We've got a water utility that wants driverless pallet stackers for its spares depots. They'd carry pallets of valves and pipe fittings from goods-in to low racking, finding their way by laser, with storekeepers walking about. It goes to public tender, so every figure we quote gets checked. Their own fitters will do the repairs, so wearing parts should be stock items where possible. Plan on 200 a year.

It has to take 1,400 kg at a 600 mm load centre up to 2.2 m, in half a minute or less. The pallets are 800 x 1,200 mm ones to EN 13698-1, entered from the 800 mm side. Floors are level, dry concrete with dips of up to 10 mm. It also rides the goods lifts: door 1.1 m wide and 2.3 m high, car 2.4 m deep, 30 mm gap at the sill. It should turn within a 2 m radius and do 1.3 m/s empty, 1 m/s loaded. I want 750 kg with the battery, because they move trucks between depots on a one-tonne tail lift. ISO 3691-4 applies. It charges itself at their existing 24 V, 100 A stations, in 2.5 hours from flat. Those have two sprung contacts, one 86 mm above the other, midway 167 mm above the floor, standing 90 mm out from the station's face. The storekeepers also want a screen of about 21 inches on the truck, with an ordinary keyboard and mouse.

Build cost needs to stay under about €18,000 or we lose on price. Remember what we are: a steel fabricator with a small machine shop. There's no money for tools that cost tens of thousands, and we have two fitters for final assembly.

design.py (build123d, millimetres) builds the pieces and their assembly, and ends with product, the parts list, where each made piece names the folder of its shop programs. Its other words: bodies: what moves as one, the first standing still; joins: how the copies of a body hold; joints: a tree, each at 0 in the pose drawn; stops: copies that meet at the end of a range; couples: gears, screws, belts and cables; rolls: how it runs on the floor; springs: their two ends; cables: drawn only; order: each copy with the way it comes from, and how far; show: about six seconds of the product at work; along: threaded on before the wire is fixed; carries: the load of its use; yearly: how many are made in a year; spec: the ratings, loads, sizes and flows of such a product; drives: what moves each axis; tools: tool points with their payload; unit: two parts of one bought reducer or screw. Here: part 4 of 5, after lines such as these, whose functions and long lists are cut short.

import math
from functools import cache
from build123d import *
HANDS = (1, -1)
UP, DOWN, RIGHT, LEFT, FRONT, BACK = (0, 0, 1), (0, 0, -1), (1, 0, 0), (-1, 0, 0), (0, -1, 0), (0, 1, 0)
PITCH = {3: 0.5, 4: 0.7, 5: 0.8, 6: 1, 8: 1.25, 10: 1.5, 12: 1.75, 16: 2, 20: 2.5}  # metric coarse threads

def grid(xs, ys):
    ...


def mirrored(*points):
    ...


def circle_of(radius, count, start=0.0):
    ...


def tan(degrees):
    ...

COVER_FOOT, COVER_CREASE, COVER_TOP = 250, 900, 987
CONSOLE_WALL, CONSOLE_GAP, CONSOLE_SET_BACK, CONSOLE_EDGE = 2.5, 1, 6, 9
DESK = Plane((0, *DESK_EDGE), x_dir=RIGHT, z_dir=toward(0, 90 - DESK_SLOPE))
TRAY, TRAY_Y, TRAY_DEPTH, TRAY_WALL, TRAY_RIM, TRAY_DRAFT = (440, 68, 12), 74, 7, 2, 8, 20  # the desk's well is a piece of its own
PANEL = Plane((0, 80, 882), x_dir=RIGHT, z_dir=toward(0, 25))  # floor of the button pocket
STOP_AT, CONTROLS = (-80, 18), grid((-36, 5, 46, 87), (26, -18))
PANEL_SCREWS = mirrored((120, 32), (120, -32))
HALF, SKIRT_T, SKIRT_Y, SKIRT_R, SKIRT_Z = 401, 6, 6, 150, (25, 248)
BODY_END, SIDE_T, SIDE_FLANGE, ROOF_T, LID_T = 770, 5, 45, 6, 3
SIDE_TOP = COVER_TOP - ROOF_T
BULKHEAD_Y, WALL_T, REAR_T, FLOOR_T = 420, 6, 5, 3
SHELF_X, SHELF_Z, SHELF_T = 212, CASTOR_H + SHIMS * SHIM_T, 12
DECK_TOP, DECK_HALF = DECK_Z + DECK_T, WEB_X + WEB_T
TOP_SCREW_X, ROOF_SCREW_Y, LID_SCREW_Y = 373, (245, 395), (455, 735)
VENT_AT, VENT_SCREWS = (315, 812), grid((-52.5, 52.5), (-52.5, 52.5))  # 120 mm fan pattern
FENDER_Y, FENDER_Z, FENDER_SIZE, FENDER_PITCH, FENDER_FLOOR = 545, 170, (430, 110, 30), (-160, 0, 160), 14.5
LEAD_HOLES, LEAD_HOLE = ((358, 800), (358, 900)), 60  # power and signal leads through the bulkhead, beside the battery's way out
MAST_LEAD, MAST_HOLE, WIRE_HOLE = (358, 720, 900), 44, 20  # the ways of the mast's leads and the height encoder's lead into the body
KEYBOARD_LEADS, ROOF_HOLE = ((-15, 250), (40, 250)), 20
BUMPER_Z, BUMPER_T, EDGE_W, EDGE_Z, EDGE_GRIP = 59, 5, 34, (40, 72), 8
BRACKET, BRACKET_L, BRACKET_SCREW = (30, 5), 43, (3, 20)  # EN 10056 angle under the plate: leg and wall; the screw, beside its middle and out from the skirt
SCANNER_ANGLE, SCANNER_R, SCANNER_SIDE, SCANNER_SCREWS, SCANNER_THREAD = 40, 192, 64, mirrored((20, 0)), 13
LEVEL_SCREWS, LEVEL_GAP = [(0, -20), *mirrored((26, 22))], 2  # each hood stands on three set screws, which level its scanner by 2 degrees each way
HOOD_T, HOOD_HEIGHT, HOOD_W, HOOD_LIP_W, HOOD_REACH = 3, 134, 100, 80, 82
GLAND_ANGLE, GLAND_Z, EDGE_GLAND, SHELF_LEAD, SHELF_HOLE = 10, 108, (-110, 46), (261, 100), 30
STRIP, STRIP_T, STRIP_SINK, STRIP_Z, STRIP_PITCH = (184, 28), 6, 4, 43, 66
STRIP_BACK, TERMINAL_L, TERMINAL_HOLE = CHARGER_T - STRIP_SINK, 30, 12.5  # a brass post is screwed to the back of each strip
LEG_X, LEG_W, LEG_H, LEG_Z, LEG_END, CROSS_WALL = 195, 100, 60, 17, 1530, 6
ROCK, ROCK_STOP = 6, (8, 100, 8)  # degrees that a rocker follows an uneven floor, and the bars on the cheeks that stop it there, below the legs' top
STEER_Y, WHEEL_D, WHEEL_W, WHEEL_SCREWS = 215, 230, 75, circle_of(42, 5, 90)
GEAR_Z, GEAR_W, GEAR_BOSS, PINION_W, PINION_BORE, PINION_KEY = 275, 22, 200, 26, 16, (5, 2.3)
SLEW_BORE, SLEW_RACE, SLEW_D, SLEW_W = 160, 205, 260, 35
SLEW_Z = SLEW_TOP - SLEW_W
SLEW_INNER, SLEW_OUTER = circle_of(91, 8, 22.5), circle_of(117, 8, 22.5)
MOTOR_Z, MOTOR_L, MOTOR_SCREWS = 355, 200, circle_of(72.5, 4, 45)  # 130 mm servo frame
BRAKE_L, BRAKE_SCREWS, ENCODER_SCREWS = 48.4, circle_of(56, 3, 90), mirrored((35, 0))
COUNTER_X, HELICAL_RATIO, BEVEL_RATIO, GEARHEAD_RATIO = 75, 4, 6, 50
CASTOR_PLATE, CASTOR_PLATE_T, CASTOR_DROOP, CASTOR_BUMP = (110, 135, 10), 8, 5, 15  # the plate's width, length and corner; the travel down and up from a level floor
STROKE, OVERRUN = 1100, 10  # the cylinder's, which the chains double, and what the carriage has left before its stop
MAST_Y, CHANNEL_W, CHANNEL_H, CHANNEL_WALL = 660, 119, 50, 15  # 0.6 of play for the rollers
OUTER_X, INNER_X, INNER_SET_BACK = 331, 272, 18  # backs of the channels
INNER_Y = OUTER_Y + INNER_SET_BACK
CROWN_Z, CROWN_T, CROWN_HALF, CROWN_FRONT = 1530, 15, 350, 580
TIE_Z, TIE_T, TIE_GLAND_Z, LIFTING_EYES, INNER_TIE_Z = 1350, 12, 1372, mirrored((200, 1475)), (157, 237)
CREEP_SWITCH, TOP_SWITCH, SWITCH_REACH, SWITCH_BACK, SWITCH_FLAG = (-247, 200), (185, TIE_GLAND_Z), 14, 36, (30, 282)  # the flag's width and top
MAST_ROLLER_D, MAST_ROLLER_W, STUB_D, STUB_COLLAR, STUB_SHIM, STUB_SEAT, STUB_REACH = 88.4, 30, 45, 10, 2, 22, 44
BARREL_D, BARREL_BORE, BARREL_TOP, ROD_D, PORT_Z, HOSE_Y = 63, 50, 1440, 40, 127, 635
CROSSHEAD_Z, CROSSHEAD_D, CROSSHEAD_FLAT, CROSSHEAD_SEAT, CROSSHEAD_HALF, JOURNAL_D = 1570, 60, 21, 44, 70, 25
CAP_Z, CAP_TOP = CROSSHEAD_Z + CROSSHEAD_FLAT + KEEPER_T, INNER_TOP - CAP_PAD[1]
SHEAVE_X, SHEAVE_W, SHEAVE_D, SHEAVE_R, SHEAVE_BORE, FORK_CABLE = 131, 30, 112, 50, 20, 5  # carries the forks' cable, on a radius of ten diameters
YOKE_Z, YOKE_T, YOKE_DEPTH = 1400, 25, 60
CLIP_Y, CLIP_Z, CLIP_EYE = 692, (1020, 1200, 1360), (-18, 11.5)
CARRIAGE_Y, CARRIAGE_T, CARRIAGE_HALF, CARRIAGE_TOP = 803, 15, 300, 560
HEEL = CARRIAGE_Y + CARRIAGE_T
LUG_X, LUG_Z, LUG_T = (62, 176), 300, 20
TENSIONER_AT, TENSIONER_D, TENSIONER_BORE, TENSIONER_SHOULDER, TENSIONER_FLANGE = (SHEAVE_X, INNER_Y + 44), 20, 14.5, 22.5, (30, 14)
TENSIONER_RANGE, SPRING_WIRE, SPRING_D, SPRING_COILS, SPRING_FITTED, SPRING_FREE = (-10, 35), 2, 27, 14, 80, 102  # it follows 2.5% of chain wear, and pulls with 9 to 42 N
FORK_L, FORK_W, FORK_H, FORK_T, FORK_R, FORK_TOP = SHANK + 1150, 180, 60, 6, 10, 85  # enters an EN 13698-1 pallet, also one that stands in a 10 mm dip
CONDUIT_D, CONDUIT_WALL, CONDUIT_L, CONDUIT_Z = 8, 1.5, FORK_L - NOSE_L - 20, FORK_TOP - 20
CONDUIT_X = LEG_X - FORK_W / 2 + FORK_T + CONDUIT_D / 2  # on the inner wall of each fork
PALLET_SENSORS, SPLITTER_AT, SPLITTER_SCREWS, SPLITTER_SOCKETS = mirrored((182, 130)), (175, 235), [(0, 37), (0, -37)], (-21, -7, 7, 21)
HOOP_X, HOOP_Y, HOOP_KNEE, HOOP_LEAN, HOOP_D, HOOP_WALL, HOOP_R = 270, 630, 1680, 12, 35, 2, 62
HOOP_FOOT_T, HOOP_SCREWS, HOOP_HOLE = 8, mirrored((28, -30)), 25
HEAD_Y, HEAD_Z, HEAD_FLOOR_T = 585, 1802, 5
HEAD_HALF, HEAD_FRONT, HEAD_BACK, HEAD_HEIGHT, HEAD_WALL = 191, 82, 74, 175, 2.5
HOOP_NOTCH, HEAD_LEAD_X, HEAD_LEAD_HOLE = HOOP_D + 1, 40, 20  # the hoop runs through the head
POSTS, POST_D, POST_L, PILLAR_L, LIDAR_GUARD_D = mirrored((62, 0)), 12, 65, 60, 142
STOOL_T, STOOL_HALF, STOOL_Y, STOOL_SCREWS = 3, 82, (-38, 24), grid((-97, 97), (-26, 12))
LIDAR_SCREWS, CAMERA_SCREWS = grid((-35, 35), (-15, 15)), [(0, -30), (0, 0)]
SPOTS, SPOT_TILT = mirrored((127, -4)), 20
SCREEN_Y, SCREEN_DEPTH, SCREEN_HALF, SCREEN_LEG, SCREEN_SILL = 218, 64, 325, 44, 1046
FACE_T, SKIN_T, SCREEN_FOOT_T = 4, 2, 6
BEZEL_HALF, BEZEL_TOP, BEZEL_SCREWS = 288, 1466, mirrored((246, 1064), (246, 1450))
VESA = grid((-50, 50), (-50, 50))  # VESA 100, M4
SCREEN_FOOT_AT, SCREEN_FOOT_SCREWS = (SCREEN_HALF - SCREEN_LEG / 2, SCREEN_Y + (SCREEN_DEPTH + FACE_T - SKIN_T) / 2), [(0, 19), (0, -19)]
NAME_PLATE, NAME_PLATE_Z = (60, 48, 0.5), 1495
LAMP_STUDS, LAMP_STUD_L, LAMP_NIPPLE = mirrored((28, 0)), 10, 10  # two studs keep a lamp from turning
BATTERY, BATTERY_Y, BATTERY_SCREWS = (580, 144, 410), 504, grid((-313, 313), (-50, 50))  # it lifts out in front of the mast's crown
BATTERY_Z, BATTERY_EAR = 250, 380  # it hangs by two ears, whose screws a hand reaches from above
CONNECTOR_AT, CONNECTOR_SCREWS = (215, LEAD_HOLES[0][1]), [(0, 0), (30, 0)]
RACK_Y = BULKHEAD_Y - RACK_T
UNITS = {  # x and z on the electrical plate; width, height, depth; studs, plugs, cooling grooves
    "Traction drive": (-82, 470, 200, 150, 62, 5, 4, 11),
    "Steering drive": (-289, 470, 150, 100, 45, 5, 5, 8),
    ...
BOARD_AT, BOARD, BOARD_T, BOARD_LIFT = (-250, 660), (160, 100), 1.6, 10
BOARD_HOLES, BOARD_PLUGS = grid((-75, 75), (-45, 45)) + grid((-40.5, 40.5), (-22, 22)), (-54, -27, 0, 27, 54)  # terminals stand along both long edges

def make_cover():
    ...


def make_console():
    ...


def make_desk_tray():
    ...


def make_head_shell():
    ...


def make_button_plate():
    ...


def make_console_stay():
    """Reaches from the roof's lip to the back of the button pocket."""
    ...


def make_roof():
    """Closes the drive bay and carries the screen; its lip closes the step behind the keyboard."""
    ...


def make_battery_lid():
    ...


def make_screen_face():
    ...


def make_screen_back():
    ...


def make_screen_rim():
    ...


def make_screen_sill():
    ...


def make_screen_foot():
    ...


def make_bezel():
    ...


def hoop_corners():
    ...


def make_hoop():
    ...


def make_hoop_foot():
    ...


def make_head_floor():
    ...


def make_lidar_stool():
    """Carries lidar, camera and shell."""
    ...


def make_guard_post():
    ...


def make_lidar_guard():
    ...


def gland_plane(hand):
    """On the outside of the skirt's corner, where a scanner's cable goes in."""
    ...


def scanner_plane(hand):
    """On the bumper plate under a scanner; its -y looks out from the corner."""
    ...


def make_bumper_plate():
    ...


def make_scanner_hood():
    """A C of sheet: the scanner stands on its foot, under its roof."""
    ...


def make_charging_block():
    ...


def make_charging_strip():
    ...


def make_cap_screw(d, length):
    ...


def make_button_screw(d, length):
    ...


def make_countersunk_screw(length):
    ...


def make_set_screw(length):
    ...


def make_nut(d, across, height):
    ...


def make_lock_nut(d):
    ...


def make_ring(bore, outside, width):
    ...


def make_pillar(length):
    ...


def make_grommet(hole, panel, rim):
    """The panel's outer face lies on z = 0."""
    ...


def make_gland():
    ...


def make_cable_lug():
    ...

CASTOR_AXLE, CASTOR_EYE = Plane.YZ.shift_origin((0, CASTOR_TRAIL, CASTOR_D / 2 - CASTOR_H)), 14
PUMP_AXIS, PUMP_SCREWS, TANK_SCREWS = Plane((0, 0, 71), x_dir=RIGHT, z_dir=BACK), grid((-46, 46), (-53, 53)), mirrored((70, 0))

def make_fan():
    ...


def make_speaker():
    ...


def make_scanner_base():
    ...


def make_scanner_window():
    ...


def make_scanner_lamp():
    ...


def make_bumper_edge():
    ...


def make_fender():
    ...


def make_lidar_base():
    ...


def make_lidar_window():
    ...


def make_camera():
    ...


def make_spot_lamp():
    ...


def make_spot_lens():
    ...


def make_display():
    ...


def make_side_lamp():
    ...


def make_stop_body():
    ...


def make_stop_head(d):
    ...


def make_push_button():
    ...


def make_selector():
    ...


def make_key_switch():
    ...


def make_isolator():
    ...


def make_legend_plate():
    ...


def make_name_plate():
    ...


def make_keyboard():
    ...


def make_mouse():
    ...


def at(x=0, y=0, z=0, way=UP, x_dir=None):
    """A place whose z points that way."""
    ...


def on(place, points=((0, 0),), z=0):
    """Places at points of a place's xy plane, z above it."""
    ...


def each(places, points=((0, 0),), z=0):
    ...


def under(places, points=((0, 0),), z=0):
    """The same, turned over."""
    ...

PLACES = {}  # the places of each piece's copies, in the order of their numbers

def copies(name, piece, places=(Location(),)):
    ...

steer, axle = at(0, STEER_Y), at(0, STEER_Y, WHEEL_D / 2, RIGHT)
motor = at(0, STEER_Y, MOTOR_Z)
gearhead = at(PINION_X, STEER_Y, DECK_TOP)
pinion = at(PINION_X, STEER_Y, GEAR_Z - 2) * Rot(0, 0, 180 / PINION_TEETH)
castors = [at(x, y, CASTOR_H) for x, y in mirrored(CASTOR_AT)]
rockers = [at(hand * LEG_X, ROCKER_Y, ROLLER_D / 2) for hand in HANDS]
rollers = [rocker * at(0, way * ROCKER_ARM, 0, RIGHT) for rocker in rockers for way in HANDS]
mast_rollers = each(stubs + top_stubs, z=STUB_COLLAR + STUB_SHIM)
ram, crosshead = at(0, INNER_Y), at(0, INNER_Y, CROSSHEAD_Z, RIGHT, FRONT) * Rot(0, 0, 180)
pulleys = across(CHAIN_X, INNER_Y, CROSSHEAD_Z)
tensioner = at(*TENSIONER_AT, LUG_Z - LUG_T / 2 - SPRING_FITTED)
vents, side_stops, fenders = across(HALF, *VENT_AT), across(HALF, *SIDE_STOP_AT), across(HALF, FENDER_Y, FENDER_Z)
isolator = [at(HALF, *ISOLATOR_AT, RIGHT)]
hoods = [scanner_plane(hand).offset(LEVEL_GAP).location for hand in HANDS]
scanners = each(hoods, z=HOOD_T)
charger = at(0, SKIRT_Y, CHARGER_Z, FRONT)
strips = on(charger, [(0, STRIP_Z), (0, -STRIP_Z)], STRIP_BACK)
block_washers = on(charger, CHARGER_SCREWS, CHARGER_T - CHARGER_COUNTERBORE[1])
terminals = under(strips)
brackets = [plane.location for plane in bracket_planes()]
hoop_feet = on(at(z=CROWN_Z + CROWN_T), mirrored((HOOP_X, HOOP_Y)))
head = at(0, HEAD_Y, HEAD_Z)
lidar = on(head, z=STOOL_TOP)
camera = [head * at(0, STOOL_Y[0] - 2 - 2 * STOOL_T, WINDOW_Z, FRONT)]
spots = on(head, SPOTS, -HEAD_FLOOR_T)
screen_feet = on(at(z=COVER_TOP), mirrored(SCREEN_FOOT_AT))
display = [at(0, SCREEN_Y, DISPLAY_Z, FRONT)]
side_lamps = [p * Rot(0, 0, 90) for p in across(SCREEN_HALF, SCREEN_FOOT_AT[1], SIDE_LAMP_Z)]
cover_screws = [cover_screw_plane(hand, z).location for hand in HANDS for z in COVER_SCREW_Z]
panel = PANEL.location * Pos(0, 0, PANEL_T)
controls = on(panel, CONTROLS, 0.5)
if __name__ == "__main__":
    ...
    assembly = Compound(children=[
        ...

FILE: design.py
        *copies("Hoop grommet", make_grommet(HEAD_LEAD_HOLE, 6.6, 2), [at(HEAD_LEAD_X, HOOP_Y - HOOP_D / 2, HEAD_Z + HOOP_D / 2, FRONT)]),  # Hoop grommet
        *copies("Speaker", make_speaker(), under(vents[:1], z=-SIDE_T)),  # Speaker
        *copies("Fan", make_fan(), under(vents[1:], z=-SIDE_T)),  # Fan
        *copies("Speaker screw", make_button_screw(4, 20), each(vents[:1], VENT_SCREWS)),  # Speaker screw
        *copies("Fan screw", make_button_screw(4, 35), each(vents[1:], VENT_SCREWS)),  # Fan screw
        *copies("Vent nut", make_lock_nut(4), under(vents[:1], VENT_SCREWS, -SIDE_T - 10) + under(vents[1:], VENT_SCREWS, -SIDE_T - 25)),  # Vent nut
        *copies("Side stop body", make_stop_body(), side_stops),  # Side stop body
        *copies("Side stop head", make_stop_head(30), side_stops),  # Side stop head
        *copies("Isolator", make_isolator(), isolator),  # Isolator
        *copies("Side switch nut", make_nut(22, 27, 5), under(side_stops + isolator, z=-SIDE_T)),  # Side switch nut
        *copies("Fender", make_fender(), fenders),  # Fender
        *copies("Fender screw", make_button_screw(6, 20), each(fenders, grid(FENDER_PITCH, [0]), FENDER_FLOOR)),  # Fender screw
        *copies("Bumper plate", make_bumper_plate()),  # Bumper plate
        *copies("Bumper screw", make_cap_screw(6, 10), each(brackets, [BRACKET_SCREW], BRACKET[1])),  # Bumper screw
        *copies("Levelling screw", make_set_screw(8), under(hoods, LEVEL_SCREWS, -8)),  # Levelling screw
        *copies("Bumper edge", make_bumper_edge()),  # Bumper edge
        *copies("Scanner hood", make_scanner_hood(), hoods),  # Scanner hood
        *copies("Scanner", make_scanner_base(), scanners),  # Scanner
        *copies("Scanner window", make_scanner_window(), scanners),  # Scanner window
        *copies("Scanner lamp", make_scanner_lamp(), scanners),  # Scanner lamp
        *copies("Scanner screw", make_cap_screw(5, 20), under(hoods, SCANNER_SCREWS, -LEVEL_GAP - BUMPER_T)),  # Scanner screw
        *copies("Cable gland", make_gland(), [*(gland_plane(hand).location for hand in HANDS), at(EDGE_GLAND[0], SKIRT_Y, EDGE_GLAND[1], FRONT), at(SHEAVE_X, MAST_Y - TIE_T, TIE_GLAND_Z, FRONT), *under([tensioner], z=-TENSIONER_FLANGE[1]), at(SHEAVE_X, INNER_Y - SHEAVE_R, YOKE_Z + YOKE_T)]),  # Cable gland
        *copies("Charging block", make_charging_block(), [charger]),  # Charging block
        *copies("Charging strip", make_charging_strip(), strips),  # Charging strip
        *copies("Strip screw", make_countersunk_screw(20), each(strips, mirrored((STRIP_PITCH, 0)), STRIP_T)),  # Strip screw
        *copies("Terminal screw", make_countersunk_screw(16), each(strips, z=STRIP_T)),  # Terminal screw
        *copies("Terminal spacer", make_pillar(TERMINAL_L), terminals),  # Terminal spacer
        *copies("Cable lug", make_cable_lug(), each(terminals, z=TERMINAL_L)),  # Cable lug
        *copies("Lug screw", make_cap_screw(6, 12), each(terminals, z=TERMINAL_L + 2)),  # Lug screw
        *copies("Block washer", make_ring(6.4, 12, 1.6), block_washers),  # Block washer
        *copies("Block screw", make_cap_screw(6, 16), each(block_washers, z=1.6)),  # Block screw
        *copies("Hoop", make_hoop(), [at(0, HOOP_Y)]),  # Hoop
        *copies("Hoop foot", make_hoop_foot(), hoop_feet),  # Hoop foot
        *copies("Hoop screw", make_cap_screw(10, 20), each(hoop_feet, HOOP_SCREWS, HOOP_FOOT_T)),  # Hoop screw
        *copies("Head floor", make_head_floor(), [head]),  # Head floor
        *copies("Spot lamp", make_spot_lamp(), spots),  # Spot lamp
        *copies("Spot lens", make_spot_lens(), spots),  # Spot lens
        *copies("Spot nut", make_nut(12, 18, 6), on(head, SPOTS)),  # Spot nut
        *copies("Lidar stool", make_lidar_stool(), [head]),  # Lidar stool
        *copies("Stool screw", make_cap_screw(5, 8), on(head, STOOL_SCREWS, STOOL_T)),  # Stool screw
        *copies("Lidar", make_lidar_base(), lidar),  # Lidar
        *copies("Lidar window", make_lidar_window(), lidar),  # Lidar window
        *copies("Lidar screw", make_cap_screw(5, 10), under(lidar, LIDAR_SCREWS, -STOOL_T)),  # Lidar screw
        *copies("Camera", make_camera(), camera),  # Camera
        *copies("Camera screw", make_cap_screw(4, 10), under(camera, CAMERA_SCREWS, -STOOL_T)),  # Camera screw
        *copies("Pillar", make_pillar(PILLAR_L), each(lidar, POSTS)),  # Pillar
        *copies("Pillar screw", make_cap_screw(6, 12), under(lidar, POSTS, -STOOL_T)),  # Pillar screw
        *copies("Head shell", make_head_shell(), [head]),  # Head shell
        *copies("Guard post", make_guard_post(), on(head, POSTS, HEAD_HEIGHT)),  # Guard post
        *copies("Lidar guard", make_lidar_guard(), on(head, z=HEAD_HEIGHT + POST_L)),  # Lidar guard
        *copies("Lidar guard screw", make_button_screw(5, 10), on(head, POSTS, HEAD_HEIGHT + POST_L + 3)),  # Lidar guard screw
        *copies("Roof", make_roof()),  # Roof
        *copies("Console stay", make_console_stay(), [at(u) for u, v in PANEL_SCREWS if v > 0]),  # Console stay
        *copies("Roof screw", make_button_screw(5, 12), on(at(z=COVER_TOP), grid((TOP_SCREW_X, -TOP_SCREW_X), ROOF_SCREW_Y))),  # Roof screw
        *copies("Roof grommet", make_grommet(ROOF_HOLE, ROOF_T, 2.5), on(at(z=COVER_TOP), KEYBOARD_LEADS)),  # Roof grommet
        *copies("Battery lid", make_battery_lid(), [at(z=SIDE_TOP)]),  # Battery lid
        *copies("Lid screw", make_button_screw(5, 8), on(at(z=SIDE_TOP + LID_T), grid((TOP_SCREW_X, -TOP_SCREW_X), LID_SCREW_Y))),  # Lid screw
        *copies("Screen face", make_screen_face(), [at(0, SCREEN_Y)]),  # Screen face
        *copies("Screen rim", make_screen_rim(), [at(0, SCREEN_Y + FACE_T)]),  # Screen rim
        *copies("Screen sill", make_screen_sill(), [at(0, SCREEN_Y + FACE_T)]),  # Screen sill
        *copies("Screen foot", make_screen_foot(), screen_feet),  # Screen foot
        *copies("Screen back", make_screen_back(), [at(0, SCREEN_Y + SCREEN_DEPTH)]),  # Screen back
        *copies("Screen screw", make_cap_screw(6, 12), under(screen_feet, SCREEN_FOOT_SCREWS, -ROOF_T)),  # Screen screw
        *copies("Screen grommet", make_grommet(ROOF_HOLE, ROOF_T + SCREEN_FOOT_T, 2), under(screen_feet, z=-ROOF_T)),  # Screen grommet
        *copies("Side lamp", make_side_lamp(), side_lamps),  # Side lamp
        *copies("Side lamp nut", make_lock_nut(5), under(side_lamps, LAMP_STUDS, -SKIN_T)),  # Side lamp nut
        *copies("Touchscreen", make_display(), display),  # Touchscreen
        *copies("Display screw", make_button_screw(4, 10), under(display, VESA, -SCREEN_DEPTH)),  # Display screw
        *copies("Bezel", make_bezel(), [at(0, SCREEN_Y)]),  # Bezel
        *copies("Bezel screw", make_button_screw(4, 6), on(at(0, SCREEN_Y - SKIN_T, 0, FRONT), BEZEL_SCREWS)),  # Bezel screw
        *copies("Name plate", make_name_plate(), [at(0, SCREEN_Y, NAME_PLATE_Z, FRONT)]),  # Name plate
        *copies("Cover", make_cover()),  # Cover
        *copies("Cover washer", make_ring(5.3, 10, 1), cover_screws),  # Cover washer
        *copies("Cover screw", make_button_screw(5, 10), each(cover_screws, z=1)),  # Cover screw
        *copies("Console", make_console()),  # Console
        *copies("Desk tray", make_desk_tray(), under([DESK.location], [(0, TRAY_Y)], -CONSOLE_WALL)),  # Desk tray
        *copies("Button plate", make_button_plate(), [PANEL.location]),  # Button plate
        *copies("Console screw", make_button_screw(4, 10), on(panel, PANEL_SCREWS)),  # Console screw
        *copies("Stop button body", make_stop_body(), on(panel, [STOP_AT])),  # Stop button body
        *copies("Stop button head", make_stop_head(60), on(panel, [STOP_AT])),  # Stop button head
        *copies("Legend plate", make_legend_plate(), on(panel, CONTROLS)),  # Legend plate
        *copies("Push button", make_push_button(), [controls[k] for k in (0, 1, 2, 3, 7)]),  # Push button
        *copies("Selector", make_selector(), controls[4:6]),  # Selector
        *copies("Key switch", make_key_switch(), controls[6:7]),  # Key switch
        *copies("Switch nut", make_nut(22, 27, 5), under([PANEL.location], [STOP_AT, *CONTROLS], -CONSOLE_WALL)),  # Switch nut
        *copies("Keyboard", make_keyboard(), on(DESK.location, [(-28, 64)])),  # Keyboard
        *copies("Mouse", make_mouse(), on(DESK.location, [(228, 70)])),  # Mouse
    ])


# The product: what each piece is, how the pieces are joined, move and are wired, and how they go together


def all_of(*names):
    return [f"{name}-{k + 1}" for name in names for k in range(len(PLACES.get(name, ())))]


def some(names, *numbers):
    return [f"{name}-{k}" for name in names.split(", ") for k in numbers]


def made(material, finish, *names):
    return {name: {"folder": name.lower().replace(" ", "_"), "material": material, "finish": finish} for name in names}


def bought(name, grams, finish, material="steel", **more):
    return {"bought": name, "grams": grams, "finish": finish, "material": material, **more}


def standard(name, *pieces):
    return {piece: {"bought": name} for piece in pieces}


def thread(d, z0, z1, points=((0, 0),), plane=Plane.XY, male=False, pitch=None):
    ends = [[list(plane.from_local_coords((x, y, z))) for z in (z0, z1)] for x, y in points]
    return [{"male": male, "d": d, "pitch": pitch or PITCH[d], "from": start, "to": end} for start, end in ends]


def joined(how, first, *others):
    return [[first, other, how] for group in others for other in ([group] if isinstance(group, str) else group)]


def hinge(name, parent, place, **more):
    """A hinge about a place's z that moves the body of the same name."""
    return {"name": name, "type": "hinge", "on": parent, "moves": name, "at": list(place.position), "axis": list(Plane(place).z_dir), **more}


def put(pieces, way=None, travel=0, *further):
    pieces = all_of(*pieces.split(", ")) if isinstance(pieces, str) else pieces
    if further:
        return {"put": pieces, "path": [list(Vector(*way) * travel), *map(list, further)]}
    return {"put": pieces, "from": list(way), "travel": travel} if way else {"put": pieces}


def driven(names, travel, *numbers, sense=1, then=()):
    """Steps that bring copies in along their own z, those that point one way in one step; then holds the moves further out."""
    ways = {}
    for k, place in enumerate(PLACES.get(names.split(", ")[0], ()), 1):
        if not numbers or k in numbers:
            ways.setdefault(tuple(round(c, 6) + 0 for c in Plane(place).z_dir * sense), []).append(k)
    return [put(some(names, *ks), way, travel, *then) for way, ks in ways.items()]


def built_aside(name, way, travel, *steps):
    return [{"group": name, "steps": list(steps)}, put([f"@{name}"], way, travel)]


S235, S355, BLACK, WHITE = "mild steel S235", "structural steel S355", "#17181a paint", "#f1f0ec paint"
BLACK_PLASTIC, GREY, RED = "#141416 plastic", "#8a8d90 paint", "#d8231f plastic"
CASTOR = "sprung stabiliser castor 115 x 55, polyurethane, 400 kg, 165 high, 20 mm of travel"  # 1 kN on a level floor and 1.95 at the end of its bump, where the drive wheel still has 2.2 kN empty
GEARBOX = "upright helical-bevel drive wheel gearbox 24:1, 500 N m, oil filled, taper roller bearings and lip seals"  # the brake puts 480 N m through it in a safety stop, and the motor 270 at most
WHEEL = "drive wheel 230 x 75, polyurethane on cast iron, 5 holes on 84, 1,000 kg"
SLEWING = "four-point slewing ring 160 x 260 x 35, sealed"
MOTOR = "servo motor 24 V 1.5 kW, 3,000 rpm, 4.8 N m, 130 mm frame"
BRAKE = "spring-applied brake 20 N m with hand release, 24 V, bore 20, 128 x 48.4"
STEERING = "servo motor 24 V 200 W with two-channel absolute encoder and planetary gearbox 50:1"
MAST_ROLLER = "combination mast roller 45 x 88.4, 22 kN, sealed"  # 16 kN at most with the rated load
PULLEY_BEARING = "sealed double-row cylindrical roller bearing SL04 5005, 25 x 47 x 30, C0 65 kN"  # 15 kN with the rated load
CONNECTOR = "battery connector 320 A, 24 V, keyed, with four auxiliary contacts"
CYLINDER = f"single-acting hydraulic cylinder 50 / 40 x {STROKE}, 200 bar, G3/8"
PACK = "hydraulic power pack 24 V 3 kW, 10 l/min, 180 bar, 4 litre tank with elbow filler, with proportional lowering valve, flow regulator and hand lowering"
SCANNER = "safety laser scanner 24 V 4 W, IEC 61496 type 3, 270 degrees, 3 m protective field"
LIDAR = "navigation lidar 8 W, 360 degrees, 30 m, PoE Ethernet 48 V"
SPOT = "blue LED warning spot 24 V 6 W, M12 stud"
SIDE_STOP, STOP = "emergency stop button 22 mm, 30 mm head, 2 NC, 24 V 3 A", "emergency stop button 22 mm, 60 mm head, 2 NC, 24 V 3 A"
BUSH = thread(22, -15, 0, male=True, pitch=1.5)

PIECES = {
    **made(S235, BLACK, "Skirt", "Bulkhead", "Castor shelf", "Deck web", "Deck ledge", "Drive deck", "Steering stop", "Bumper bracket", "Battery floor", "Battery ledge", "Rear wall", "Right panel", "Left panel"),
    **made(S235, BLACK, "Mast guard", "Bumper plate", "Scanner hood", "Hoop", "Hoop foot", "Head floor", "Lidar stool", "Roof", "Console stay", "Battery lid", "Button plate", "Fork conduit"),
    **made(S355, BLACK, "Leg", "Cross tube", "Leg cheek", "Mast foot", "Right channel", "Left channel", "Mast tie", "Mast crown", "Mast yoke", "Yoke flange", "Inner channel", "Inner tie", "Top beam"),
    **made(S355, BLACK, "Mast knee", "Mast ear", "Rocker stop", "Inner rail", "Roller stub", "Carriage cheek", "Fork", "Fork rib", "Fork nose", "Nose plate", "Anchor lug"),
    **made(S355, "blackened steel", "Rocker plate", "Roller spacer", "Pinion washer", "Chain keeper"),
    **made("steel C45", "blackened steel", "Roller axle", "Rod cap", "Chain pulley", "Top stub"),
    **made(S235, "zinc steel", "Castor shim"),
    **made("spring steel", "steel", "Tension spring"),
    **made("alloy steel 42CrMo4", "blackened steel", "Rocker pin", "Crosshead"),
    **made("alloy steel 42CrMo4", "steel", "Ring gear", "Pinion"),
    **made(S235, WHITE, "Screen face", "Screen rim", "Screen sill", "Screen foot", "Screen back", "Bezel", "Lidar guard"),
    **made("aluminium 6061-T6", WHITE, "Guard post"),
    **made("aluminium 5052-H32", "aluminium", "Electrical plate"),
    **made("ABS", "#f1f0ec plastic", "Cover", "Head shell"),
    **made("ABS", BLACK_PLASTIC, "Console", "Desk tray"),
    **made("acetal (POM)", BLACK_PLASTIC, "Cable sheave"),
    **made("acetal (POM)", "#22a845 plastic", "Charging block"),
    **made("copper", "copper", "Charging strip"),
    **made("FR4", "green", "Interface board"),
    "Carriage plate": {"folder": "carriage_plate", "material": S355, "finish": BLACK, "threads": thread(18, 0, -CARRIAGE_T, PALLET_SENSORS, Plane.XZ, pitch=1)},
    "Tensioner": {"folder": "tensioner", "material": "acetal (POM)", "finish": BLACK_PLASTIC, "threads": thread(16, -TENSIONER_FLANGE[1], 11 - TENSIONER_FLANGE[1], pitch=1.5)},
    **standard("ISO4762 M3x6", "Board screw"),
    **standard("ISO4762 M4x8", "Unit screw"),
    **standard("ISO4762 M4x10", "Encoder screw", "Camera screw"),
    **standard("ISO4762 M4x30", "Tip sensor screw", "Splitter screw"),
    **standard("ISO4762 M5x8", "Stool screw"),
    **standard("ISO4762 M5x10", "Lidar screw"),
    **standard("ISO4762 M5x16", "Pinion screw"),
    **standard("ISO4762 M5x20", "Scanner screw"),
    **standard("ISO4762 M5x40", "Socket screw"),
    **standard("ISO4762 M6x10", "Bumper screw"),
    **standard("ISO4762 M6x12", "Plate screw", "Pillar screw", "Screen screw", "Lug screw", "Clip screw"),
    **standard("ISO4762 M6x16", "Height encoder screw", "Block screw", "Battery screw"),
    **standard("ISO4762 M6x20", "Gearhead screw", "Pump screw", "Pack screw"),
    **standard("ISO4762 M6x60", "Brake screw"),
    **standard("ISO4762 M8x25", "Motor screw", "Cap screw"),
    **standard("ISO4762 M8x35", "Slewing ring screw"),
    **standard("ISO4762 M8x65", "Ring gear screw"),
    **standard("ISO4762 M10x20", "Wheel screw", "Hoop screw"),
    **standard("ISO4762 M10x25", "Barrel screw"),
    **standard("ISO4762 M10x30", "Castor screw", "Deck screw"),
    **standard("ISO4762 M12x25", "Yoke screw"),
    **standard("ISO4762 M20x35", "Top stub screw"),
    **standard("ISO4026 M5x8", "Levelling screw"),
    **standard("ISO7380 M4x6", "Bezel screw"),
    **standard("ISO7380 M4x10", "Display screw", "Console screw"),
    **standard("ISO7380 M4x20", "Speaker screw"),
    **standard("ISO7380 M4x35", "Fan screw"),
    **standard("ISO7380 M5x8", "Lid screw"),
    **standard("ISO7380 M5x10", "Lidar guard screw", "Cover screw"),
    **standard("ISO7380 M5x12", "Roof screw"),
    **standard("ISO7380 M6x10", "Mast guard screw"),
    **standard("ISO7380 M6x20", "Fender screw"),
    **standard("ISO10642 M6x16", "Terminal screw"),
    **standard("ISO10642 M6x20", "Strip screw"),
    **standard("ISO7089 M6", "Block washer"),
    **standard("ISO7089 M5", "Cover washer"),
    **standard("ISO10511 M4", "Vent nut"),
    **standard("ISO4032 M16", "Anchor nut"),
    **standard("ISO4035 M16", "Anchor lock nut"),
    **standard("ISO7040 M5", "Side lamp nut"),
    **standard("ISO4035 M12", "Spot nut"),
    **standard("BEARING 6204", "Roller bearing inner", "Roller bearing outer"),
    "Pulley bearing inner": bought(PULLEY_BEARING, 110, "steel", "bearing steel 100Cr6"),
    "Pulley bearing outer": bought(PULLEY_BEARING, 130, "steel", "bearing steel 100Cr6"),
    "Pin circlip": bought("shaft circlip DIN 471 20 x 1.2, groove 19 x 1.3", 1.3, "blackened steel", "spring steel", flexible=True),
    "Sheave circlip": bought("shaft circlip DIN 471 20 x 1.2, groove 19 x 1.3", 1.3, "blackened steel", "spring steel", flexible=True),
    "Pulley circlip": bought("shaft circlip DIN 471 25 x 1.2, groove 23.9 x 1.3", 1.9, "blackened steel", "spring steel", flexible=True),
    "Tensioner circlip": bought("shaft circlip DIN 471 20 x 1.2, groove 19 x 1.3", 1.3, "blackened steel", "spring steel", flexible=True),
    "Pin shim": bought("shim rings DIN 988 20 x 28, a pack 2 thick", 4.6, "steel"),  # 0 to 4 mm, chosen so that the rocker's pin has 0.5 of end play
    "Roller shim": bought("shim rings DIN 988 45 x 55, a pack 2 thick", 12, "steel"),  # 0 to 4 mm, chosen so that the side rollers have 0.3 of play in the mast as welded
    "Stub dowel": bought("hardened dowel pin ISO 8735 10 m6 x 24, with an M6 thread for pulling", 12, "steel", "bearing steel 100Cr6"),
    "Cap sleeve": bought("steel spacer sleeve 8.4 x 12 x 10", 4.5, "zinc steel"),
    "Cap washer": bought("large washer ISO 7093 8.4 x 24 x 2", 6.2, "zinc steel"),
    "Wire end": bought("draw-wire end fitting, M5 stud", 6, "stainless steel", "stainless steel 304", threads=thread(5, 0, -8, male=True)),
    "Motor key": bought("parallel key DIN6885 A 6 x 6 x 25, steel C45", 6.7, "steel", "steel C45"),
    "Brake key": bought("parallel key DIN6885 A 6 x 6 x 14, steel C45", 3.6, "steel", "steel C45"),
    "Pinion key": bought("parallel key DIN6885 A 5 x 5 x 20, steel C45", 3.7, "steel", "steel C45"),
    "Pillar": bought("hexagon standoff M6 x 60, female-female, 10 across flats, brass", 39, "brass", "brass", threads=thread(6, 0, 14) + thread(6, PILLAR_L, PILLAR_L - 14)),
    "Terminal spacer": bought("hexagon standoff M6 x 30, female-female, 10 across flats, brass", 17, "brass", "brass", threads=thread(6, 0, 14) + thread(6, TERMINAL_L, TERMINAL_L - 14)),
    "Board standoff": bought("male-female hexagon standoff M3 x 10 + 5, 5.5 across flats, brass", 2.2, "brass", "brass", threads=thread(3, -0.75, -5, male=True) + thread(3, BOARD_LIFT, BOARD_LIFT - 6)),
    "Home sensor nut": bought("sensor nut M18 x 1", 8, "nickel", "brass", threads=thread(18, 0, 4, pitch=1)),
    "Mast switch nut": bought("sensor nut M18 x 1", 8, "nickel", "brass", threads=thread(18, 0, 4, pitch=1)),
    "Pallet sensor nut": bought("sensor nut M18 x 1", 8, "nickel", "brass", threads=thread(18, 0, 4, pitch=1)),
    "Switch nut": bought("panel nut M22 x 1.5", 2, BLACK_PLASTIC, "PA6", threads=thread(22, 0, 5, pitch=1.5)),
    "Side switch nut": bought("panel nut M22 x 1.5", 2, BLACK_PLASTIC, "PA6", threads=thread(22, 0, 5, pitch=1.5)),
    **{f"{where} grommet": bought(f"push-in rubber cable bush for a {hole} mm hole, {panel} mm panel", grams, "black rubber", "rubber") for where, hole, panel, grams in (
        ("Bulkhead", LEAD_HOLE, WALL_T, 14), ("Shelf", SHELF_HOLE, SHELF_T, 7), ("Wall", MAST_HOLE, REAR_T, 9), ("Encoder", WIRE_HOLE, REAR_T, 2), ("Roof", ROOF_HOLE, ROOF_T, 2),
        ("Screen", ROOF_HOLE, ROOF_T + SCREEN_FOOT_T, 3), ("Crown", HOOP_HOLE, CROWN_T + HOOP_FOOT_T, 7), ("Hoop", HEAD_LEAD_HOLE, 7, 2))},
    "Cable gland": bought("cable gland M16 x 1.5, for 4 to 9 mm", 8, BLACK_PLASTIC, "PA6", threads=thread(16, 0, -8, male=True, pitch=1.5)),
    "Cable clip": bought("nylon P clip 19 mm", 3, BLACK_PLASTIC, "PA6"),
    "Cable lug": bought("tinned copper cable lug 25 mm2, M6", 12, "tin", "copper"),
    "Castor plate": bought(CASTOR, 900, "zinc steel"),
    "Castor fork": bought(CASTOR, 1150, "zinc steel"),
    "Castor axle": bought(CASTOR, 450, "zinc steel"),
    "Castor spring": bought(CASTOR, 100, "blackened steel", "spring steel"),  # wire 4.5, 8 active coils, ground ends, 82 long when free, 31.5 N/mm
    "Castor wheel": bought(CASTOR, 1700, "#c2571d plastic", "polyurethane"),
    "Load roller": bought("pallet truck load roller 80 x 70, polyurethane on a steel core, for 6204 bearings", 850, "#c2571d plastic"),
    "Gearbox housing": bought(GEARBOX, 20500, GREY, "cast iron", threads=thread(8, GEAR_Z, GEAR_Z - 16, SLEW_INNER) + thread(8, MOTOR_Z, MOTOR_Z - 18, MOTOR_SCREWS)),
    "Gearbox input": bought(GEARBOX, 700, "steel"),
    "Gearbox countershaft": bought(GEARBOX, 1900, "steel"),
    "Gearbox output": bought(GEARBOX, 4400, "steel", threads=thread(10, 0, 14, WHEEL_SCREWS)),
    "Wheel rim": bought(WHEEL, 4800, GREY, "cast iron"),
    "Wheel tyre": bought(WHEEL, 1200, "#c2571d plastic", "polyurethane"),
    "Slewing ring inner": bought(SLEWING, 3300, "steel"),
    "Slewing ring outer": bought(SLEWING, 5100, "steel", threads=thread(8, SLEW_W, 1, SLEW_OUTER)),
    "Traction motor": bought(MOTOR, 7200, BLACK, "aluminium", threads=thread(6, MOTOR_L, MOTOR_L - 14, BRAKE_SCREWS)),
    "Traction rotor": bought(MOTOR, 4300, "steel"),
    "Brake body": bought(BRAKE, 2450, "zinc steel", threads=thread(4, BRAKE_L, BRAKE_L - 8, ENCODER_SCREWS)),
    "Brake disc": bought(BRAKE, 250, "aluminium", "aluminium"),
    "Traction encoder": bought("hollow-shaft safety encoder 5 V, 2,500 lines, two outputs, bore 10", 220, "aluminium", "aluminium"),
    "Steering gearhead": bought(STEERING, 2100, "aluminium"),
    "Steering output": bought(STEERING, 900, "steel", threads=thread(5, GEAR_Z - 1 - DECK_TOP, GEAR_Z + 13 - DECK_TOP)),
    "Steering motor": bought(STEERING, 900, BLACK, "aluminium"),
    "Steering rotor": bought(STEERING, 350, "steel"),
    "Home sensor": bought("inductive proximity sensor M18 x 1, 24 V, PNP, long barrel, flush, 8 mm range", 90, "nickel", "brass", threads=thread(18, -82, 12, male=True, pitch=1)),
    "Mast switch": bought("inductive safety sensor M18 x 1, 24 V, two outputs, 5 mm range", 70, "nickel", "brass", threads=thread(18, -SWITCH_REACH, SWITCH_BACK, male=True, pitch=1)),
    "Pallet sensor": bought("photoelectric pallet sensor M18 x 1, 24 V, PNP", 45, "nickel", "brass", threads=thread(18, -CARRIAGE_T, 25, male=True, pitch=1)),
    "Tip sensor": bought("photoelectric fork tip sensor 24 V, PNP, 0.5 m", 40, BLACK_PLASTIC, "ABS"),
    "Splitter": bought("sensor splitter box, four M12 sockets, 24 V 4 A", 80, "#e0b020 plastic", "PA6"),
    "Height encoder": bought("draw-wire encoder 2.5 m, 24 V, CANopen", 650, "aluminium", "aluminium"),
    "Mast roller inner": bought(MAST_ROLLER, 440, "steel", "bearing steel 100Cr6"),
    "Mast roller outer": bought(MAST_ROLLER, 720, "steel", "bearing steel 100Cr6"),
    "Cylinder barrel": bought(CYLINDER, 14500, BLACK, threads=thread(16.66, 34, 18, [(0, PORT_Z)], Plane.XZ, pitch=1.337)),

    "Cylinder rod": bought(CYLINDER, 14200, "chrome", threads=thread(20, CROSSHEAD_Z, CAP_Z + 26, male=True)),
    "Burst valve": bought("hose burst valve G3/8 with swivel elbow, 350 bar", 230, "zinc steel", threads=thread(16.66, 0, -12, male=True, pitch=1.337)),
    "Chain anchor": bought("leaf chain anchor bolt M16 for LH0844 chain, with pin", 210, "blackened steel", threads=thread(16, -50, 22, male=True)),
    "Valve block": bought(PACK, 3800, "aluminium", "aluminium", threads=thread(6, 40, 26, PUMP_SCREWS, PUMP_AXIS)),
    "Pump motor": bought(PACK, 11500, BLACK),
    "Oil tank": bought(PACK, 4600, "#e8e4d4 plastic", "HDPE", threads=thread(6, -40, -54, TANK_SCREWS, PUMP_AXIS)),  # with its pump and 3.5 litres of oil
    "Battery": bought("lithium iron phosphate battery 24 V 180 Ah, 360 A peak, in a steel case with protection board, thermistors and relay", 58000, "#2a4a7a paint"),
    "Battery socket": bought(CONNECTOR, 380, "#77787c plastic", "PA6-GF30"),
    "Battery plug": bought(CONNECTOR, 420, "#77787c plastic", "PA6-GF30"),
    "Traction drive": bought("servo drive 24 V, 80 A, 200 A peak, with two-channel safe torque off", 1700, "aluminium", "aluminium"),
    "Steering drive": bought("servo drive 24 V, 15 A, 35 A peak, with two-channel safe torque off", 600, "aluminium", "aluminium"),
    "Pump drive": bought("DC pump motor controller 24 V, 200 A, CAN, with two-channel safe torque off", 1200, "aluminium", "aluminium"),
    "Main contactor": bought("DC contactor 24 V coil, 250 A, with mirror contact", 650, BLACK_PLASTIC, "PBT-GF30"),
    "Charge contactor": bought("DC contactor 24 V coil, 125 A, with mirror contact", 450, BLACK_PLASTIC, "PBT-GF30"),
    "Precharge": bought("precharge relay 24 V with 10 ohm resistor", 90, BLACK_PLASTIC, "PBT-GF30"),
    "Converter": bought("isolated DC converter 24 V to 24 V, 300 W, two outlets", 500, "aluminium", "aluminium"),
    "Main fuse": bought("fuse holder with 250 A strip fuse, 48 V", 180, BLACK_PLASTIC, "PBT-GF30"),
    "Charge fuse": bought("fuse holder with 125 A strip fuse, 48 V", 110, BLACK_PLASTIC, "PBT-GF30"),
    "Control fuse": bought("fuse holder with 20 A bolt-down fuse, 58 V", 45, BLACK_PLASTIC, "PBT-GF30"),
    "Steering fuse": bought("fuse holder with 30 A bolt-down fuse, 58 V", 45, BLACK_PLASTIC, "PBT-GF30"),
    "Minus bar": bought("busbar 250 A, six M8 studs", 240, BLACK_PLASTIC, "copper"),
    "Computer": bought("fanless navigation computer 24 V 40 W", 1600, "#3a3d42 paint", "aluminium"),
    "Safety controller": bought("safety controller 24 V 10 W, PL e, 36 inputs, 12 outputs of 2 A, with speed and angle monitor for two encoders", 750, "#e0b020 plastic", "PC"),
    "Radio switch": bought("PoE Ethernet switch with Wi-Fi client and built-in aerials, 24 V 6 W and 30 W for its ports", 380, "#3a3d42 plastic", "PC"),  # it sends through the plastic cover
    "Fan": bought("fan 120 x 25, 24 V 3 W", 160, BLACK_PLASTIC, "PBT-GF30"),
    "Speaker": bought("voice alarm speaker 24 V 10 W", 380, BLACK_PLASTIC, "ABS"),
    "Side stop body": bought(SIDE_STOP, 45, BLACK_PLASTIC, "PA6", threads=BUSH),
    "Side stop head": bought(SIDE_STOP, 12, RED, "PA6"),
    "Stop button body": bought(STOP, 45, BLACK_PLASTIC, "PA6", threads=BUSH),
    "Stop button head": bought(STOP, 25, RED, "PA6"),
    "Isolator": bought("battery main switch 22 mm, 24 V 10 A", 55, "#b9bbbd plastic", "PA6", threads=BUSH),
    "Push button": bought("push button 22 mm, 1 NO, 24 V 3 A", 35, BLACK_PLASTIC, "PA6", threads=BUSH),
    "Selector": bought("selector switch 22 mm, 24 V 3 A", 40, BLACK_PLASTIC, "PA6", threads=BUSH),
    "Key switch": bought("key switch 22 mm, 24 V 3 A", 65, "chrome", "zinc", threads=BUSH),
    "Legend plate": bought("blank legend plate for 22 mm controls", 1.5, "aluminium", "aluminium"),
    "Name plate": bought("blank self-adhesive name plate 60 x 48", 4, "aluminium", "aluminium"),
    "Fender": bought("rubber fender strip 110 x 30, 430 long, with steel sleeves moulded into its holes", 1600, "#2c2d2f rubber", "rubber"),
    "Bumper edge": bought("pressure-sensitive safety edge 34 x 32, 24 V, 8k2", 1300, "#1c1d1f rubber", "rubber"),
    "Scanner": bought(SCANNER, 280, BLACK_PLASTIC, "PC", threads=thread(5, 0, SCANNER_THREAD, SCANNER_SCREWS)),
    "Scanner window": bought(SCANNER, 60, "#0c0c10 plastic", "PC"),
    "Scanner lamp": bought(SCANNER, 1, "#35e06a plastic", "PC"),
    "Lidar": bought(LIDAR, 700, BLACK, "aluminium", threads=thread(5, 0, 10, LIDAR_SCREWS)),
    "Lidar window": bought(LIDAR, 120, "#b01828 plastic", "PC"),
    "Camera": bought("depth camera 4 W, PoE Ethernet 48 V", 160, "#15142a plastic", "aluminium", threads=thread(4, 0, 8, CAMERA_SCREWS)),
    "Spot lamp": bought(SPOT, 260, BLACK, "aluminium", threads=thread(12, 0, 16, male=True)),
    "Spot lens": bought(SPOT, 25, "#5f8cff plastic", "PC"),
    "Side lamp": bought("LED turn lamp 24 V 2 W, two M5 studs", 70, "#e8603c plastic", "PC", threads=thread(5, 0, -LAMP_STUD_L, LAMP_STUDS, male=True)),
    "Touchscreen": bought("open-frame touchscreen 21.5 inch, 24 V 25 W, VESA 100", 4800, "#1d3f6e plastic", threads=thread(4, SKIN_T - SCREEN_DEPTH, 10 + SKIN_T - SCREEN_DEPTH, VESA)),
    "Keyboard": bought("USB keyboard 5 V", 520, "#77787c plastic", "ABS"),
    "Mouse": bought("USB mouse 5 V", 80, "#1f6f66 plastic", "ABS"),
}

ROCKERS, LOAD_ROLLERS, MAST_ROLLERS = (1, 2), (1, 2, 3, 4), range(1, 9)
BODIES = {
    "chassis": [],
    "steering": all_of("Gearbox housing", "Ring gear", "Slewing ring inner", "Ring gear screw", "Traction motor", "Motor screw", "Brake body", "Brake screw", "Traction encoder", "Encoder screw"),
    "traction": all_of("Gearbox output", "Wheel rim", "Wheel tyre", "Wheel screw"),
    "countershaft": all_of("Gearbox countershaft"),
    "traction rotor": all_of("Traction rotor", "Gearbox input", "Motor key", "Brake key", "Brake disc"),
    "pinion": all_of("Steering output", "Pinion key", "Pinion", "Pinion washer", "Pinion screw"),
    "steering rotor": all_of("Steering rotor"),
    "inner mast": all_of("Inner channel", "Inner rail", "Inner tie", "Top beam", "Cylinder rod", "Crosshead", "Chain keeper", "Rod cap", "Cap sleeve", "Cap washer", "Cap screw", "Pulley bearing inner", "Pulley circlip", "Sheave circlip")
    + some("Roller stub, Roller shim, Mast roller inner", 1, 2),
    "carriage": all_of("Carriage plate", "Carriage cheek", "Anchor lug", "Wire end", "Tension spring", "Fork", "Fork rib", "Fork conduit", "Nose plate", "Fork nose", "Tip sensor", "Tip sensor screw", "Pallet sensor", "Pallet sensor nut", "Splitter", "Splitter screw")
    + some("Roller stub, Roller shim, Mast roller inner", 3, 4, 5, 6) + some("Chain anchor, Anchor lock nut, Anchor nut", 3, 4),
    "tensioner": all_of("Tensioner", "Tensioner circlip") + some("Cable gland", 5),
    "cable sheave": all_of("Cable sheave"),
    **{f"chain pulley {k}": some("Chain pulley, Pulley bearing outer", k) for k in (1, 2)},
    **{f"mast roller {k}": some("Mast roller outer", k) for k in MAST_ROLLERS},
    **{f"castor {k}": some("Castor fork", k) + some("Castor spring", 2 * k - 1, 2 * k) for k in (1, 2)},
    **{f"castor axle {k}": some("Castor axle", k) for k in (1, 2)},
    **{f"castor wheel {k}": some("Castor wheel", k) for k in (1, 2)},
    **{f"rocker {k}": some("Rocker plate, Roller axle", 2 * k - 1, 2 * k) + some("Roller bearing inner, Roller spacer", 2 * k - 1, 2 * k, 2 * k + 3, 2 * k + 4) for k in ROCKERS},
    **{f"load roller {k}": some("Load roller", k) + some("Roller bearing outer", k, k + 4) for k in LOAD_ROLLERS},
}

LEGS, SHELVES, WEBS, PANELS, CHANNELS = some("Leg", 1, 2), some("Castor shelf", 1, 2), some("Deck web", 1, 2), some("Right panel, Left panel", 1), some("Right channel, Left channel", 1)
JOINS = [
    *joined("weld", "Skirt-1", "Bulkhead-1", "Battery floor-1", "Rear wall-1", "Steering stop-1", SHELVES, PANELS, all_of("Bumper bracket")),
    *joined("weld", "Bulkhead-1", "Battery floor-1", "Steering stop-2", some("Deck ledge", 1, 2), SHELVES, WEBS, PANELS, LEGS),
    *joined("weld", "Rear wall-1", "Battery floor-1", "Mast foot-1", PANELS, LEGS, CHANNELS),
    *joined("weld", "Mast foot-1", "Cross tube-1", LEGS, CHANNELS),
    *[join for ledge in some("Battery ledge", 1, 2) for join in joined("weld", ledge, "Bulkhead-1", "Rear wall-1")],
    *joined("weld", "Mast yoke-1", "Yoke flange-1"),
    *joined("weld", "Mast tie-1", CHANNELS),
    *joined("weld", "Mast crown-1", "Mast tie-1", some("Mast ear", 1, 2)),
    *joined("weld", "Carriage plate-1", some("Carriage cheek, Anchor lug, Fork", 1, 2), some("Fork rib", 1, 2, 3, 4)),
    *joined("weld", "Hoop-1", "Head floor-1", some("Hoop foot", 1, 2)),
    *joined("weld", "Roof-1", some("Console stay", 1, 2)),
    *[join for wall in some("Screen rim, Screen sill", 1) for join in joined("weld", wall, "Screen face-1", "Screen back-1", some("Screen foot", 1, 2))],
    *[join for k in (1, 2) for join in (
        *joined("weld", f"Deck web-{k}", f"Castor shelf-{k}", f"Deck ledge-{k}"),
        *joined("weld", f"Leg-{k}", "Battery floor-1", "Cross tube-1", some("Leg cheek", 2 * k - 1, 2 * k)),
        *joined("weld", f"Mast knee-{k}", f"Leg-{k}", "Mast foot-1"),
        *joined("weld", f"Mast ear-{k}", CHANNELS[k - 1]),
        *joined("weld", PANELS[k - 1], CHANNELS[k - 1]),
        *joined("weld", f"Inner channel-{k}", "Inner tie-1", "Top beam-1", f"Roller stub-{k}", some("Inner rail", k, k + 2)),
        *joined("weld", f"Carriage cheek-{k}", some("Roller stub", k + 2, k + 4)),
        *joined("weld", f"Fork-{k}", f"Nose plate-{k}", f"Fork nose-{k}", f"Fork conduit-{k}", some("Fork rib", 2 * k - 1, 2 * k)),
        *joined("weld", f"Nose plate-{k}", f"Fork nose-{k}"),
        *joined("press", f"Mast ear-{k}", some("Stub dowel", 2 * k - 1, 2 * k)),
        *joined("press", f"Chain pulley-{k}", f"Pulley bearing outer-{k}"),
        *joined("press", f"Rocker plate-{2 * k - 1}", some("Roller axle", 2 * k - 1, 2 * k)),
        *joined("press", f"Rocker plate-{2 * k}", some("Roller axle", 2 * k - 1, 2 * k)),
    )],
    *[join for k in LOAD_ROLLERS for join in joined("press", f"Load roller-{k}", some("Roller bearing outer", k, k + 4))],
    *[[f"Leg cheek-{k}", f"Rocker stop-{k}", "weld"] for k in (1, 2, 3, 4)],
    *[[stub, f"Mast roller inner-{k}", "press"] for k, stub in enumerate(all_of("Roller stub", "Top stub"), 1)],
    *joined("glue", "Bumper plate-1", "Bumper edge-1"),
    *joined("glue", "Console-1", "Desk tray-1"),
    *joined("glue", "Screen face-1", "Name plate-1"),
    *joined("rests", "Rod cap-1", "Top beam-1"),
    *joined("rests", "Console-1", "Keyboard-1", "Mouse-1"),
]

JOINTS = [
    hinge("steering", "chassis", steer * Pos(0, 0, SLEW_Z), range=[-90, 90]),
    hinge("traction", "steering", axle),
    hinge("countershaft", "steering", steer * Pos(COUNTER_X, 0, 240)),
    hinge("traction rotor", "steering", motor),
    hinge("pinion", "chassis", pinion),
    hinge("steering rotor", "chassis", gearhead * Pos(0, 0, 100)),
    {"name": "lift", "type": "slide", "on": "chassis", "moves": "inner mast", "at": [0, INNER_Y, BARREL_TOP], "axis": list(UP), "range": [0, STROKE]},
    {"name": "carriage", "type": "slide", "on": "inner mast", "moves": "carriage", "at": [0, INNER_Y, LUG_Z], "axis": list(UP), "range": [0, STROKE + OVERRUN]},
    hinge("cable sheave", "inner mast", crosshead * Pos(0, 0, SHEAVE_X)),
    {"name": "tensioner", "type": "slide", "on": "carriage", "moves": "tensioner", "at": [*TENSIONER_AT, LUG_Z], "axis": list(UP), "range": list(TENSIONER_RANGE), "holds_by": "load"},  # the cable holds it against its spring
    *[hinge(f"chain pulley {k}", "inner mast", place) for k, place in enumerate(pulleys, 1)],
    *[hinge(f"mast roller {k}", "inner mast" if k <= 2 else "carriage" if k <= 6 else "chassis", place * Pos(0, 0, MAST_ROLLER_W / 2)) for k, place in enumerate(mast_rollers, 1)],
    *[hinge(f"castor {k}", "chassis", place * Pos(0, 0, -20)) for k, place in enumerate(castors, 1)],
    *[{"name": f"castor axle {k}", "type": "slide", "on": f"castor {k}", "moves": f"castor axle {k}", "at": list((place * CASTOR_AXLE.location).position), "axis": list(UP), "range": [-CASTOR_DROOP, CASTOR_BUMP], "holds_by": "load"}
      for k, place in enumerate(castors, 1)],  # the floor holds them against their springs
    *[hinge(f"castor wheel {k}", f"castor axle {k}", place * CASTOR_AXLE.location) for k, place in enumerate(castors, 1)],
    *[hinge(f"rocker {k}", "chassis", place * at(way=RIGHT), range=[-ROCK, ROCK], holds_by="load") for k, place in enumerate(rockers, 1)],  # the floor sets them
    *[hinge(f"load roller {k}", f"rocker {(k + 1) // 2}", place) for k, place in enumerate(rollers, 1)],
]


def lead(d, *path, finish="black rubber", radius=0):
    """A cable in straight runs between corners, bent to 3.3 diameters. A body's name in the path carries the corners after it."""
    corners, body = [], "chassis"
    for item in path:
        if isinstance(item, str):
            body = item
        else:
            corners.append((body, Vector(*item)))
    runs = [b - a for (_, a), (_, b) in zip(corners, corners[1:])]
    wanted = [0, *[(radius or 3.3 * d) * tan(a.get_angle(b) / 2) for a, b in zip(runs, runs[1:])], 0]
    room = [min(1, 0.98 * run.length / max(a + b, 1e-9)) for run, a, b in zip(runs, wanted, wanted[1:])]
    through = [(*corners[0], runs[0])]
    for k, (body, corner) in enumerate(corners[1:-1], 1):
        reach = wanted[k] * min(room[k - 1], room[k])
        through += [(body, corner - runs[k - 1].normalized() * reach, runs[k - 1]), (body, corner + runs[k].normalized() * reach, runs[k])][: 2 if reach > 0.2 else 1]
    through.append((*corners[-1], runs[-1]))
    return {"d": d, "finish": finish, "through": [[body, [round(c, 2) for c in point], [round(c, 4) for c in way.normalized()]] for body, point, way in through]}


def stud(name, k, y):
    """From the tip of a unit's stud forward to y."""
    x, z, width, height, depth, studs = UNITS[name][:6]
    x, z = x + (k + 0.5) * width / studs - width / 2, z + 12 - height / 2
    return [(x, RACK_Y - depth - 12, z), (x, y, z)]


def plug(name, k, y, rise=22):
    """Up from a unit's plug, and forward to y."""
    x, z, width, height, depth, _, plugs = UNITS[name][:7]
    x, z = x + (k + 0.5) * width / plugs - width / 2, z + height / 2 + 8
    return [(x, RACK_Y - depth / 2, z), (x, RACK_Y - depth / 2, z + rise), (x, y, z + rise)]


def terminal(number, y):
    """Out of the interface board's terminal J1 to J5 (above) or J6 to J10 (below), and forward to y."""
    x, way, face = BOARD_AT[0] + BOARD_PLUGS[(number - 1) % 5], 1 if number <= 5 else -1, RACK_Y - BOARD_LIFT - BOARD_T - 3
    edge = BOARD_AT[1] + way * (BOARD[1] / 2 - 2)
    return [(x, face, edge), (x, face, edge + way * 28), (x, y, edge + way * 28)]


def to(points):
    return points[::-1]


def through_bulkhead(number, dx, dz, before):
    """Forward beside the battery, through a grommet, and inward past the speaker."""
    x, z = LEAD_HOLES[number][0] + dx, LEAD_HOLES[number][1] + dz
    return [(x, 480, z), (x, 388, z), (x - 90, before, z)]


def steering_loop(dx, dy, x):
    """Up the steering axis, where the lead only twists, and over to the electrical plate."""
    return [(dx, STEER_Y + dy, 672 + dy), (dx, STEER_Y + dy, 715), "chassis", (dx, STEER_Y + 45 + dy, 790), (dx, STEER_Y + 45 + dy, 860 - dy), (x, 324, 860 - dy)]


def over_pulley(x, radius):
    """Half a turn over the crosshead, from the front to the back."""
    return ["inner mast", (x, INNER_Y - radius, CROSSHEAD_Z + radius), (x, INNER_Y + radius, CROSSHEAD_Z + radius)]


def down_the_mast(number, before):
    """One of five leads through the clips on the right channel, the rear wall and the bulkhead."""
    (dx, dy), (hole_x, behind, hole_z) = circle_of(5.5, 5)[number], MAST_LEAD
    x, y, hole_x, hole_z = OUTER_X + CLIP_EYE[1] + dx, CLIP_Y + CLIP_EYE[0] + dy, hole_x + 2 * dx, hole_z - 2 * dy
    return [(x, y, 1400), (x, y, 972), (hole_x, behind, hole_z + 30), (hole_x, behind - 30, hole_z), *through_bulkhead(1, 2 * dx, -2 * dy, before)]


def down_the_hoop(number, u, v):
    """From the head into the hoop and round its two bends; u and v place the lead in the bundle."""
    top, knee, lean = Vector(*hoop_corners()[2]), Vector(HOOP_X, HOOP_KNEE), Vector(tan(HOOP_LEAN), -1).normalized()
    bends = [(p.X + v, HOOP_Y + u, p.Y + v) for p in (top - Vector(28, 0), top + lean * 28, knee, Vector(HOOP_X, 1490))]
    return [(HEAD_LEAD_X - u, HEAD_Y, top.Y + v), (HEAD_LEAD_X - u, HOOP_Y + 9 + u / 2, top.Y + v), *bends, (OUTER_X + 9 + v, 634 + u, 1445), *down_the_mast(number, 320 - 6 * number)]


def in_head(*points):
    return [Vector(0, HEAD_Y, HEAD_Z) + Vector(*point) for point in points]


def from_spot(k, z):
    """Up from a spot's stud, and back behind the lidar's stool."""
    x, y = SPOTS[k]
    return in_head((x, y, 16 - HEAD_FLOOR_T), (x, y, z), (0.8 * x, 35, z))


def scanner_lead(hand):
    socket, gland = scanner_plane(hand).offset(LEVEL_GAP + HOOD_T), gland_plane(hand)
    x, y = hand * SHELF_LEAD[0], SHELF_LEAD[1]
    return lead(6, socket.from_local_coords((-hand * 38, 16, 36)), gland.from_local_coords((0, 0, 53)), (x, y, GLAND_Z), (x, y, 640), (hand * 225, 245, 715), (hand * 225, 245, 890), *to(plug("Safety controller", 2, 300 + 4 * hand)))


def from_splitter(number, y):
    x, z = SPLITTER_AT[0], SPLITTER_AT[1] + SPLITTER_SOCKETS[number]
    return ["carriage", (x, CARRIAGE_Y - 24, z), (x, y, z)]


def fork_lead(hand):
    x, y, low = hand * CONDUIT_X, CARRIAGE_Y - 12, 112
    way = [(150, 750, low), (CONDUIT_X, y, low)] if hand > 0 else [(140, 742, low + 6), (95, y + 6, low + 6), (x + 20, y + 6, low + 6), (x, y, low - 12)]
    tip = [(hand * LEG_X, HEEL + FORK_L - back, CONDUIT_Z + 2) for back in (100, 68)]
    return lead(3.5, *from_splitter(0 if hand > 0 else 1, way[0][1]), *way, (x, y, CONDUIT_Z), (x, HEEL + CONDUIT_L + 10, CONDUIT_Z), *tip)


def pallet_lead(k):
    (x, z), y, front = PALLET_SENSORS[k], CARRIAGE_Y - 4, 734 - 8 * k
    across_back = [(60, front, 262), (60, y, 272), (-60, y, 272), (x, y, 215), (x, front, 215)] if x < 0 else []
    return lead(3.5, *from_splitter(2 + k, front), *across_back, (x, front, z), (x, CARRIAGE_Y - 37, z))


def console_lead(d, point, number):
    back = [PANEL.from_local_coords((*point, z)) for z in (-37.5, -65)]
    return lead(d, *back, (point[0] / 3 - 70, 235, 880 + point[1] / 6), *to(plug("Safety controller", number, 280)))


def to_safety(x, y, z, number, rise=28):
    """Up in front of the units, to a plug of the safety controller."""
    way_in = to(plug("Safety controller", number, y, rise))
    return [(x, y, z), (x, y, way_in[0][2] - 45), *way_in]


def at_connector(side, dz):
    """On the cable end of the socket (1) or of the battery's plug (-1)."""
    return (CONNECTOR_AT[0] + (55 if side > 0 else -135), MAST_Y - REAR_T - 18, CONNECTOR_AT[1] + dz)


def battery_lead(d, point, dz, **more):
    x, y, (_, back, z) = point[0], BATTERY_Y + point[1], at_connector(-1, dz)
    return lead(d, (x, y, BATTERY_Z + BATTERY[2] + 16), (x, y, z), (x, back, z), at_connector(-1, dz), **more)


def from_socket(dx, dz):
    _, y, z = at_connector(1, dz)
    return [at_connector(1, dz), (LEAD_HOLES[0][0] + dx, y, z)]
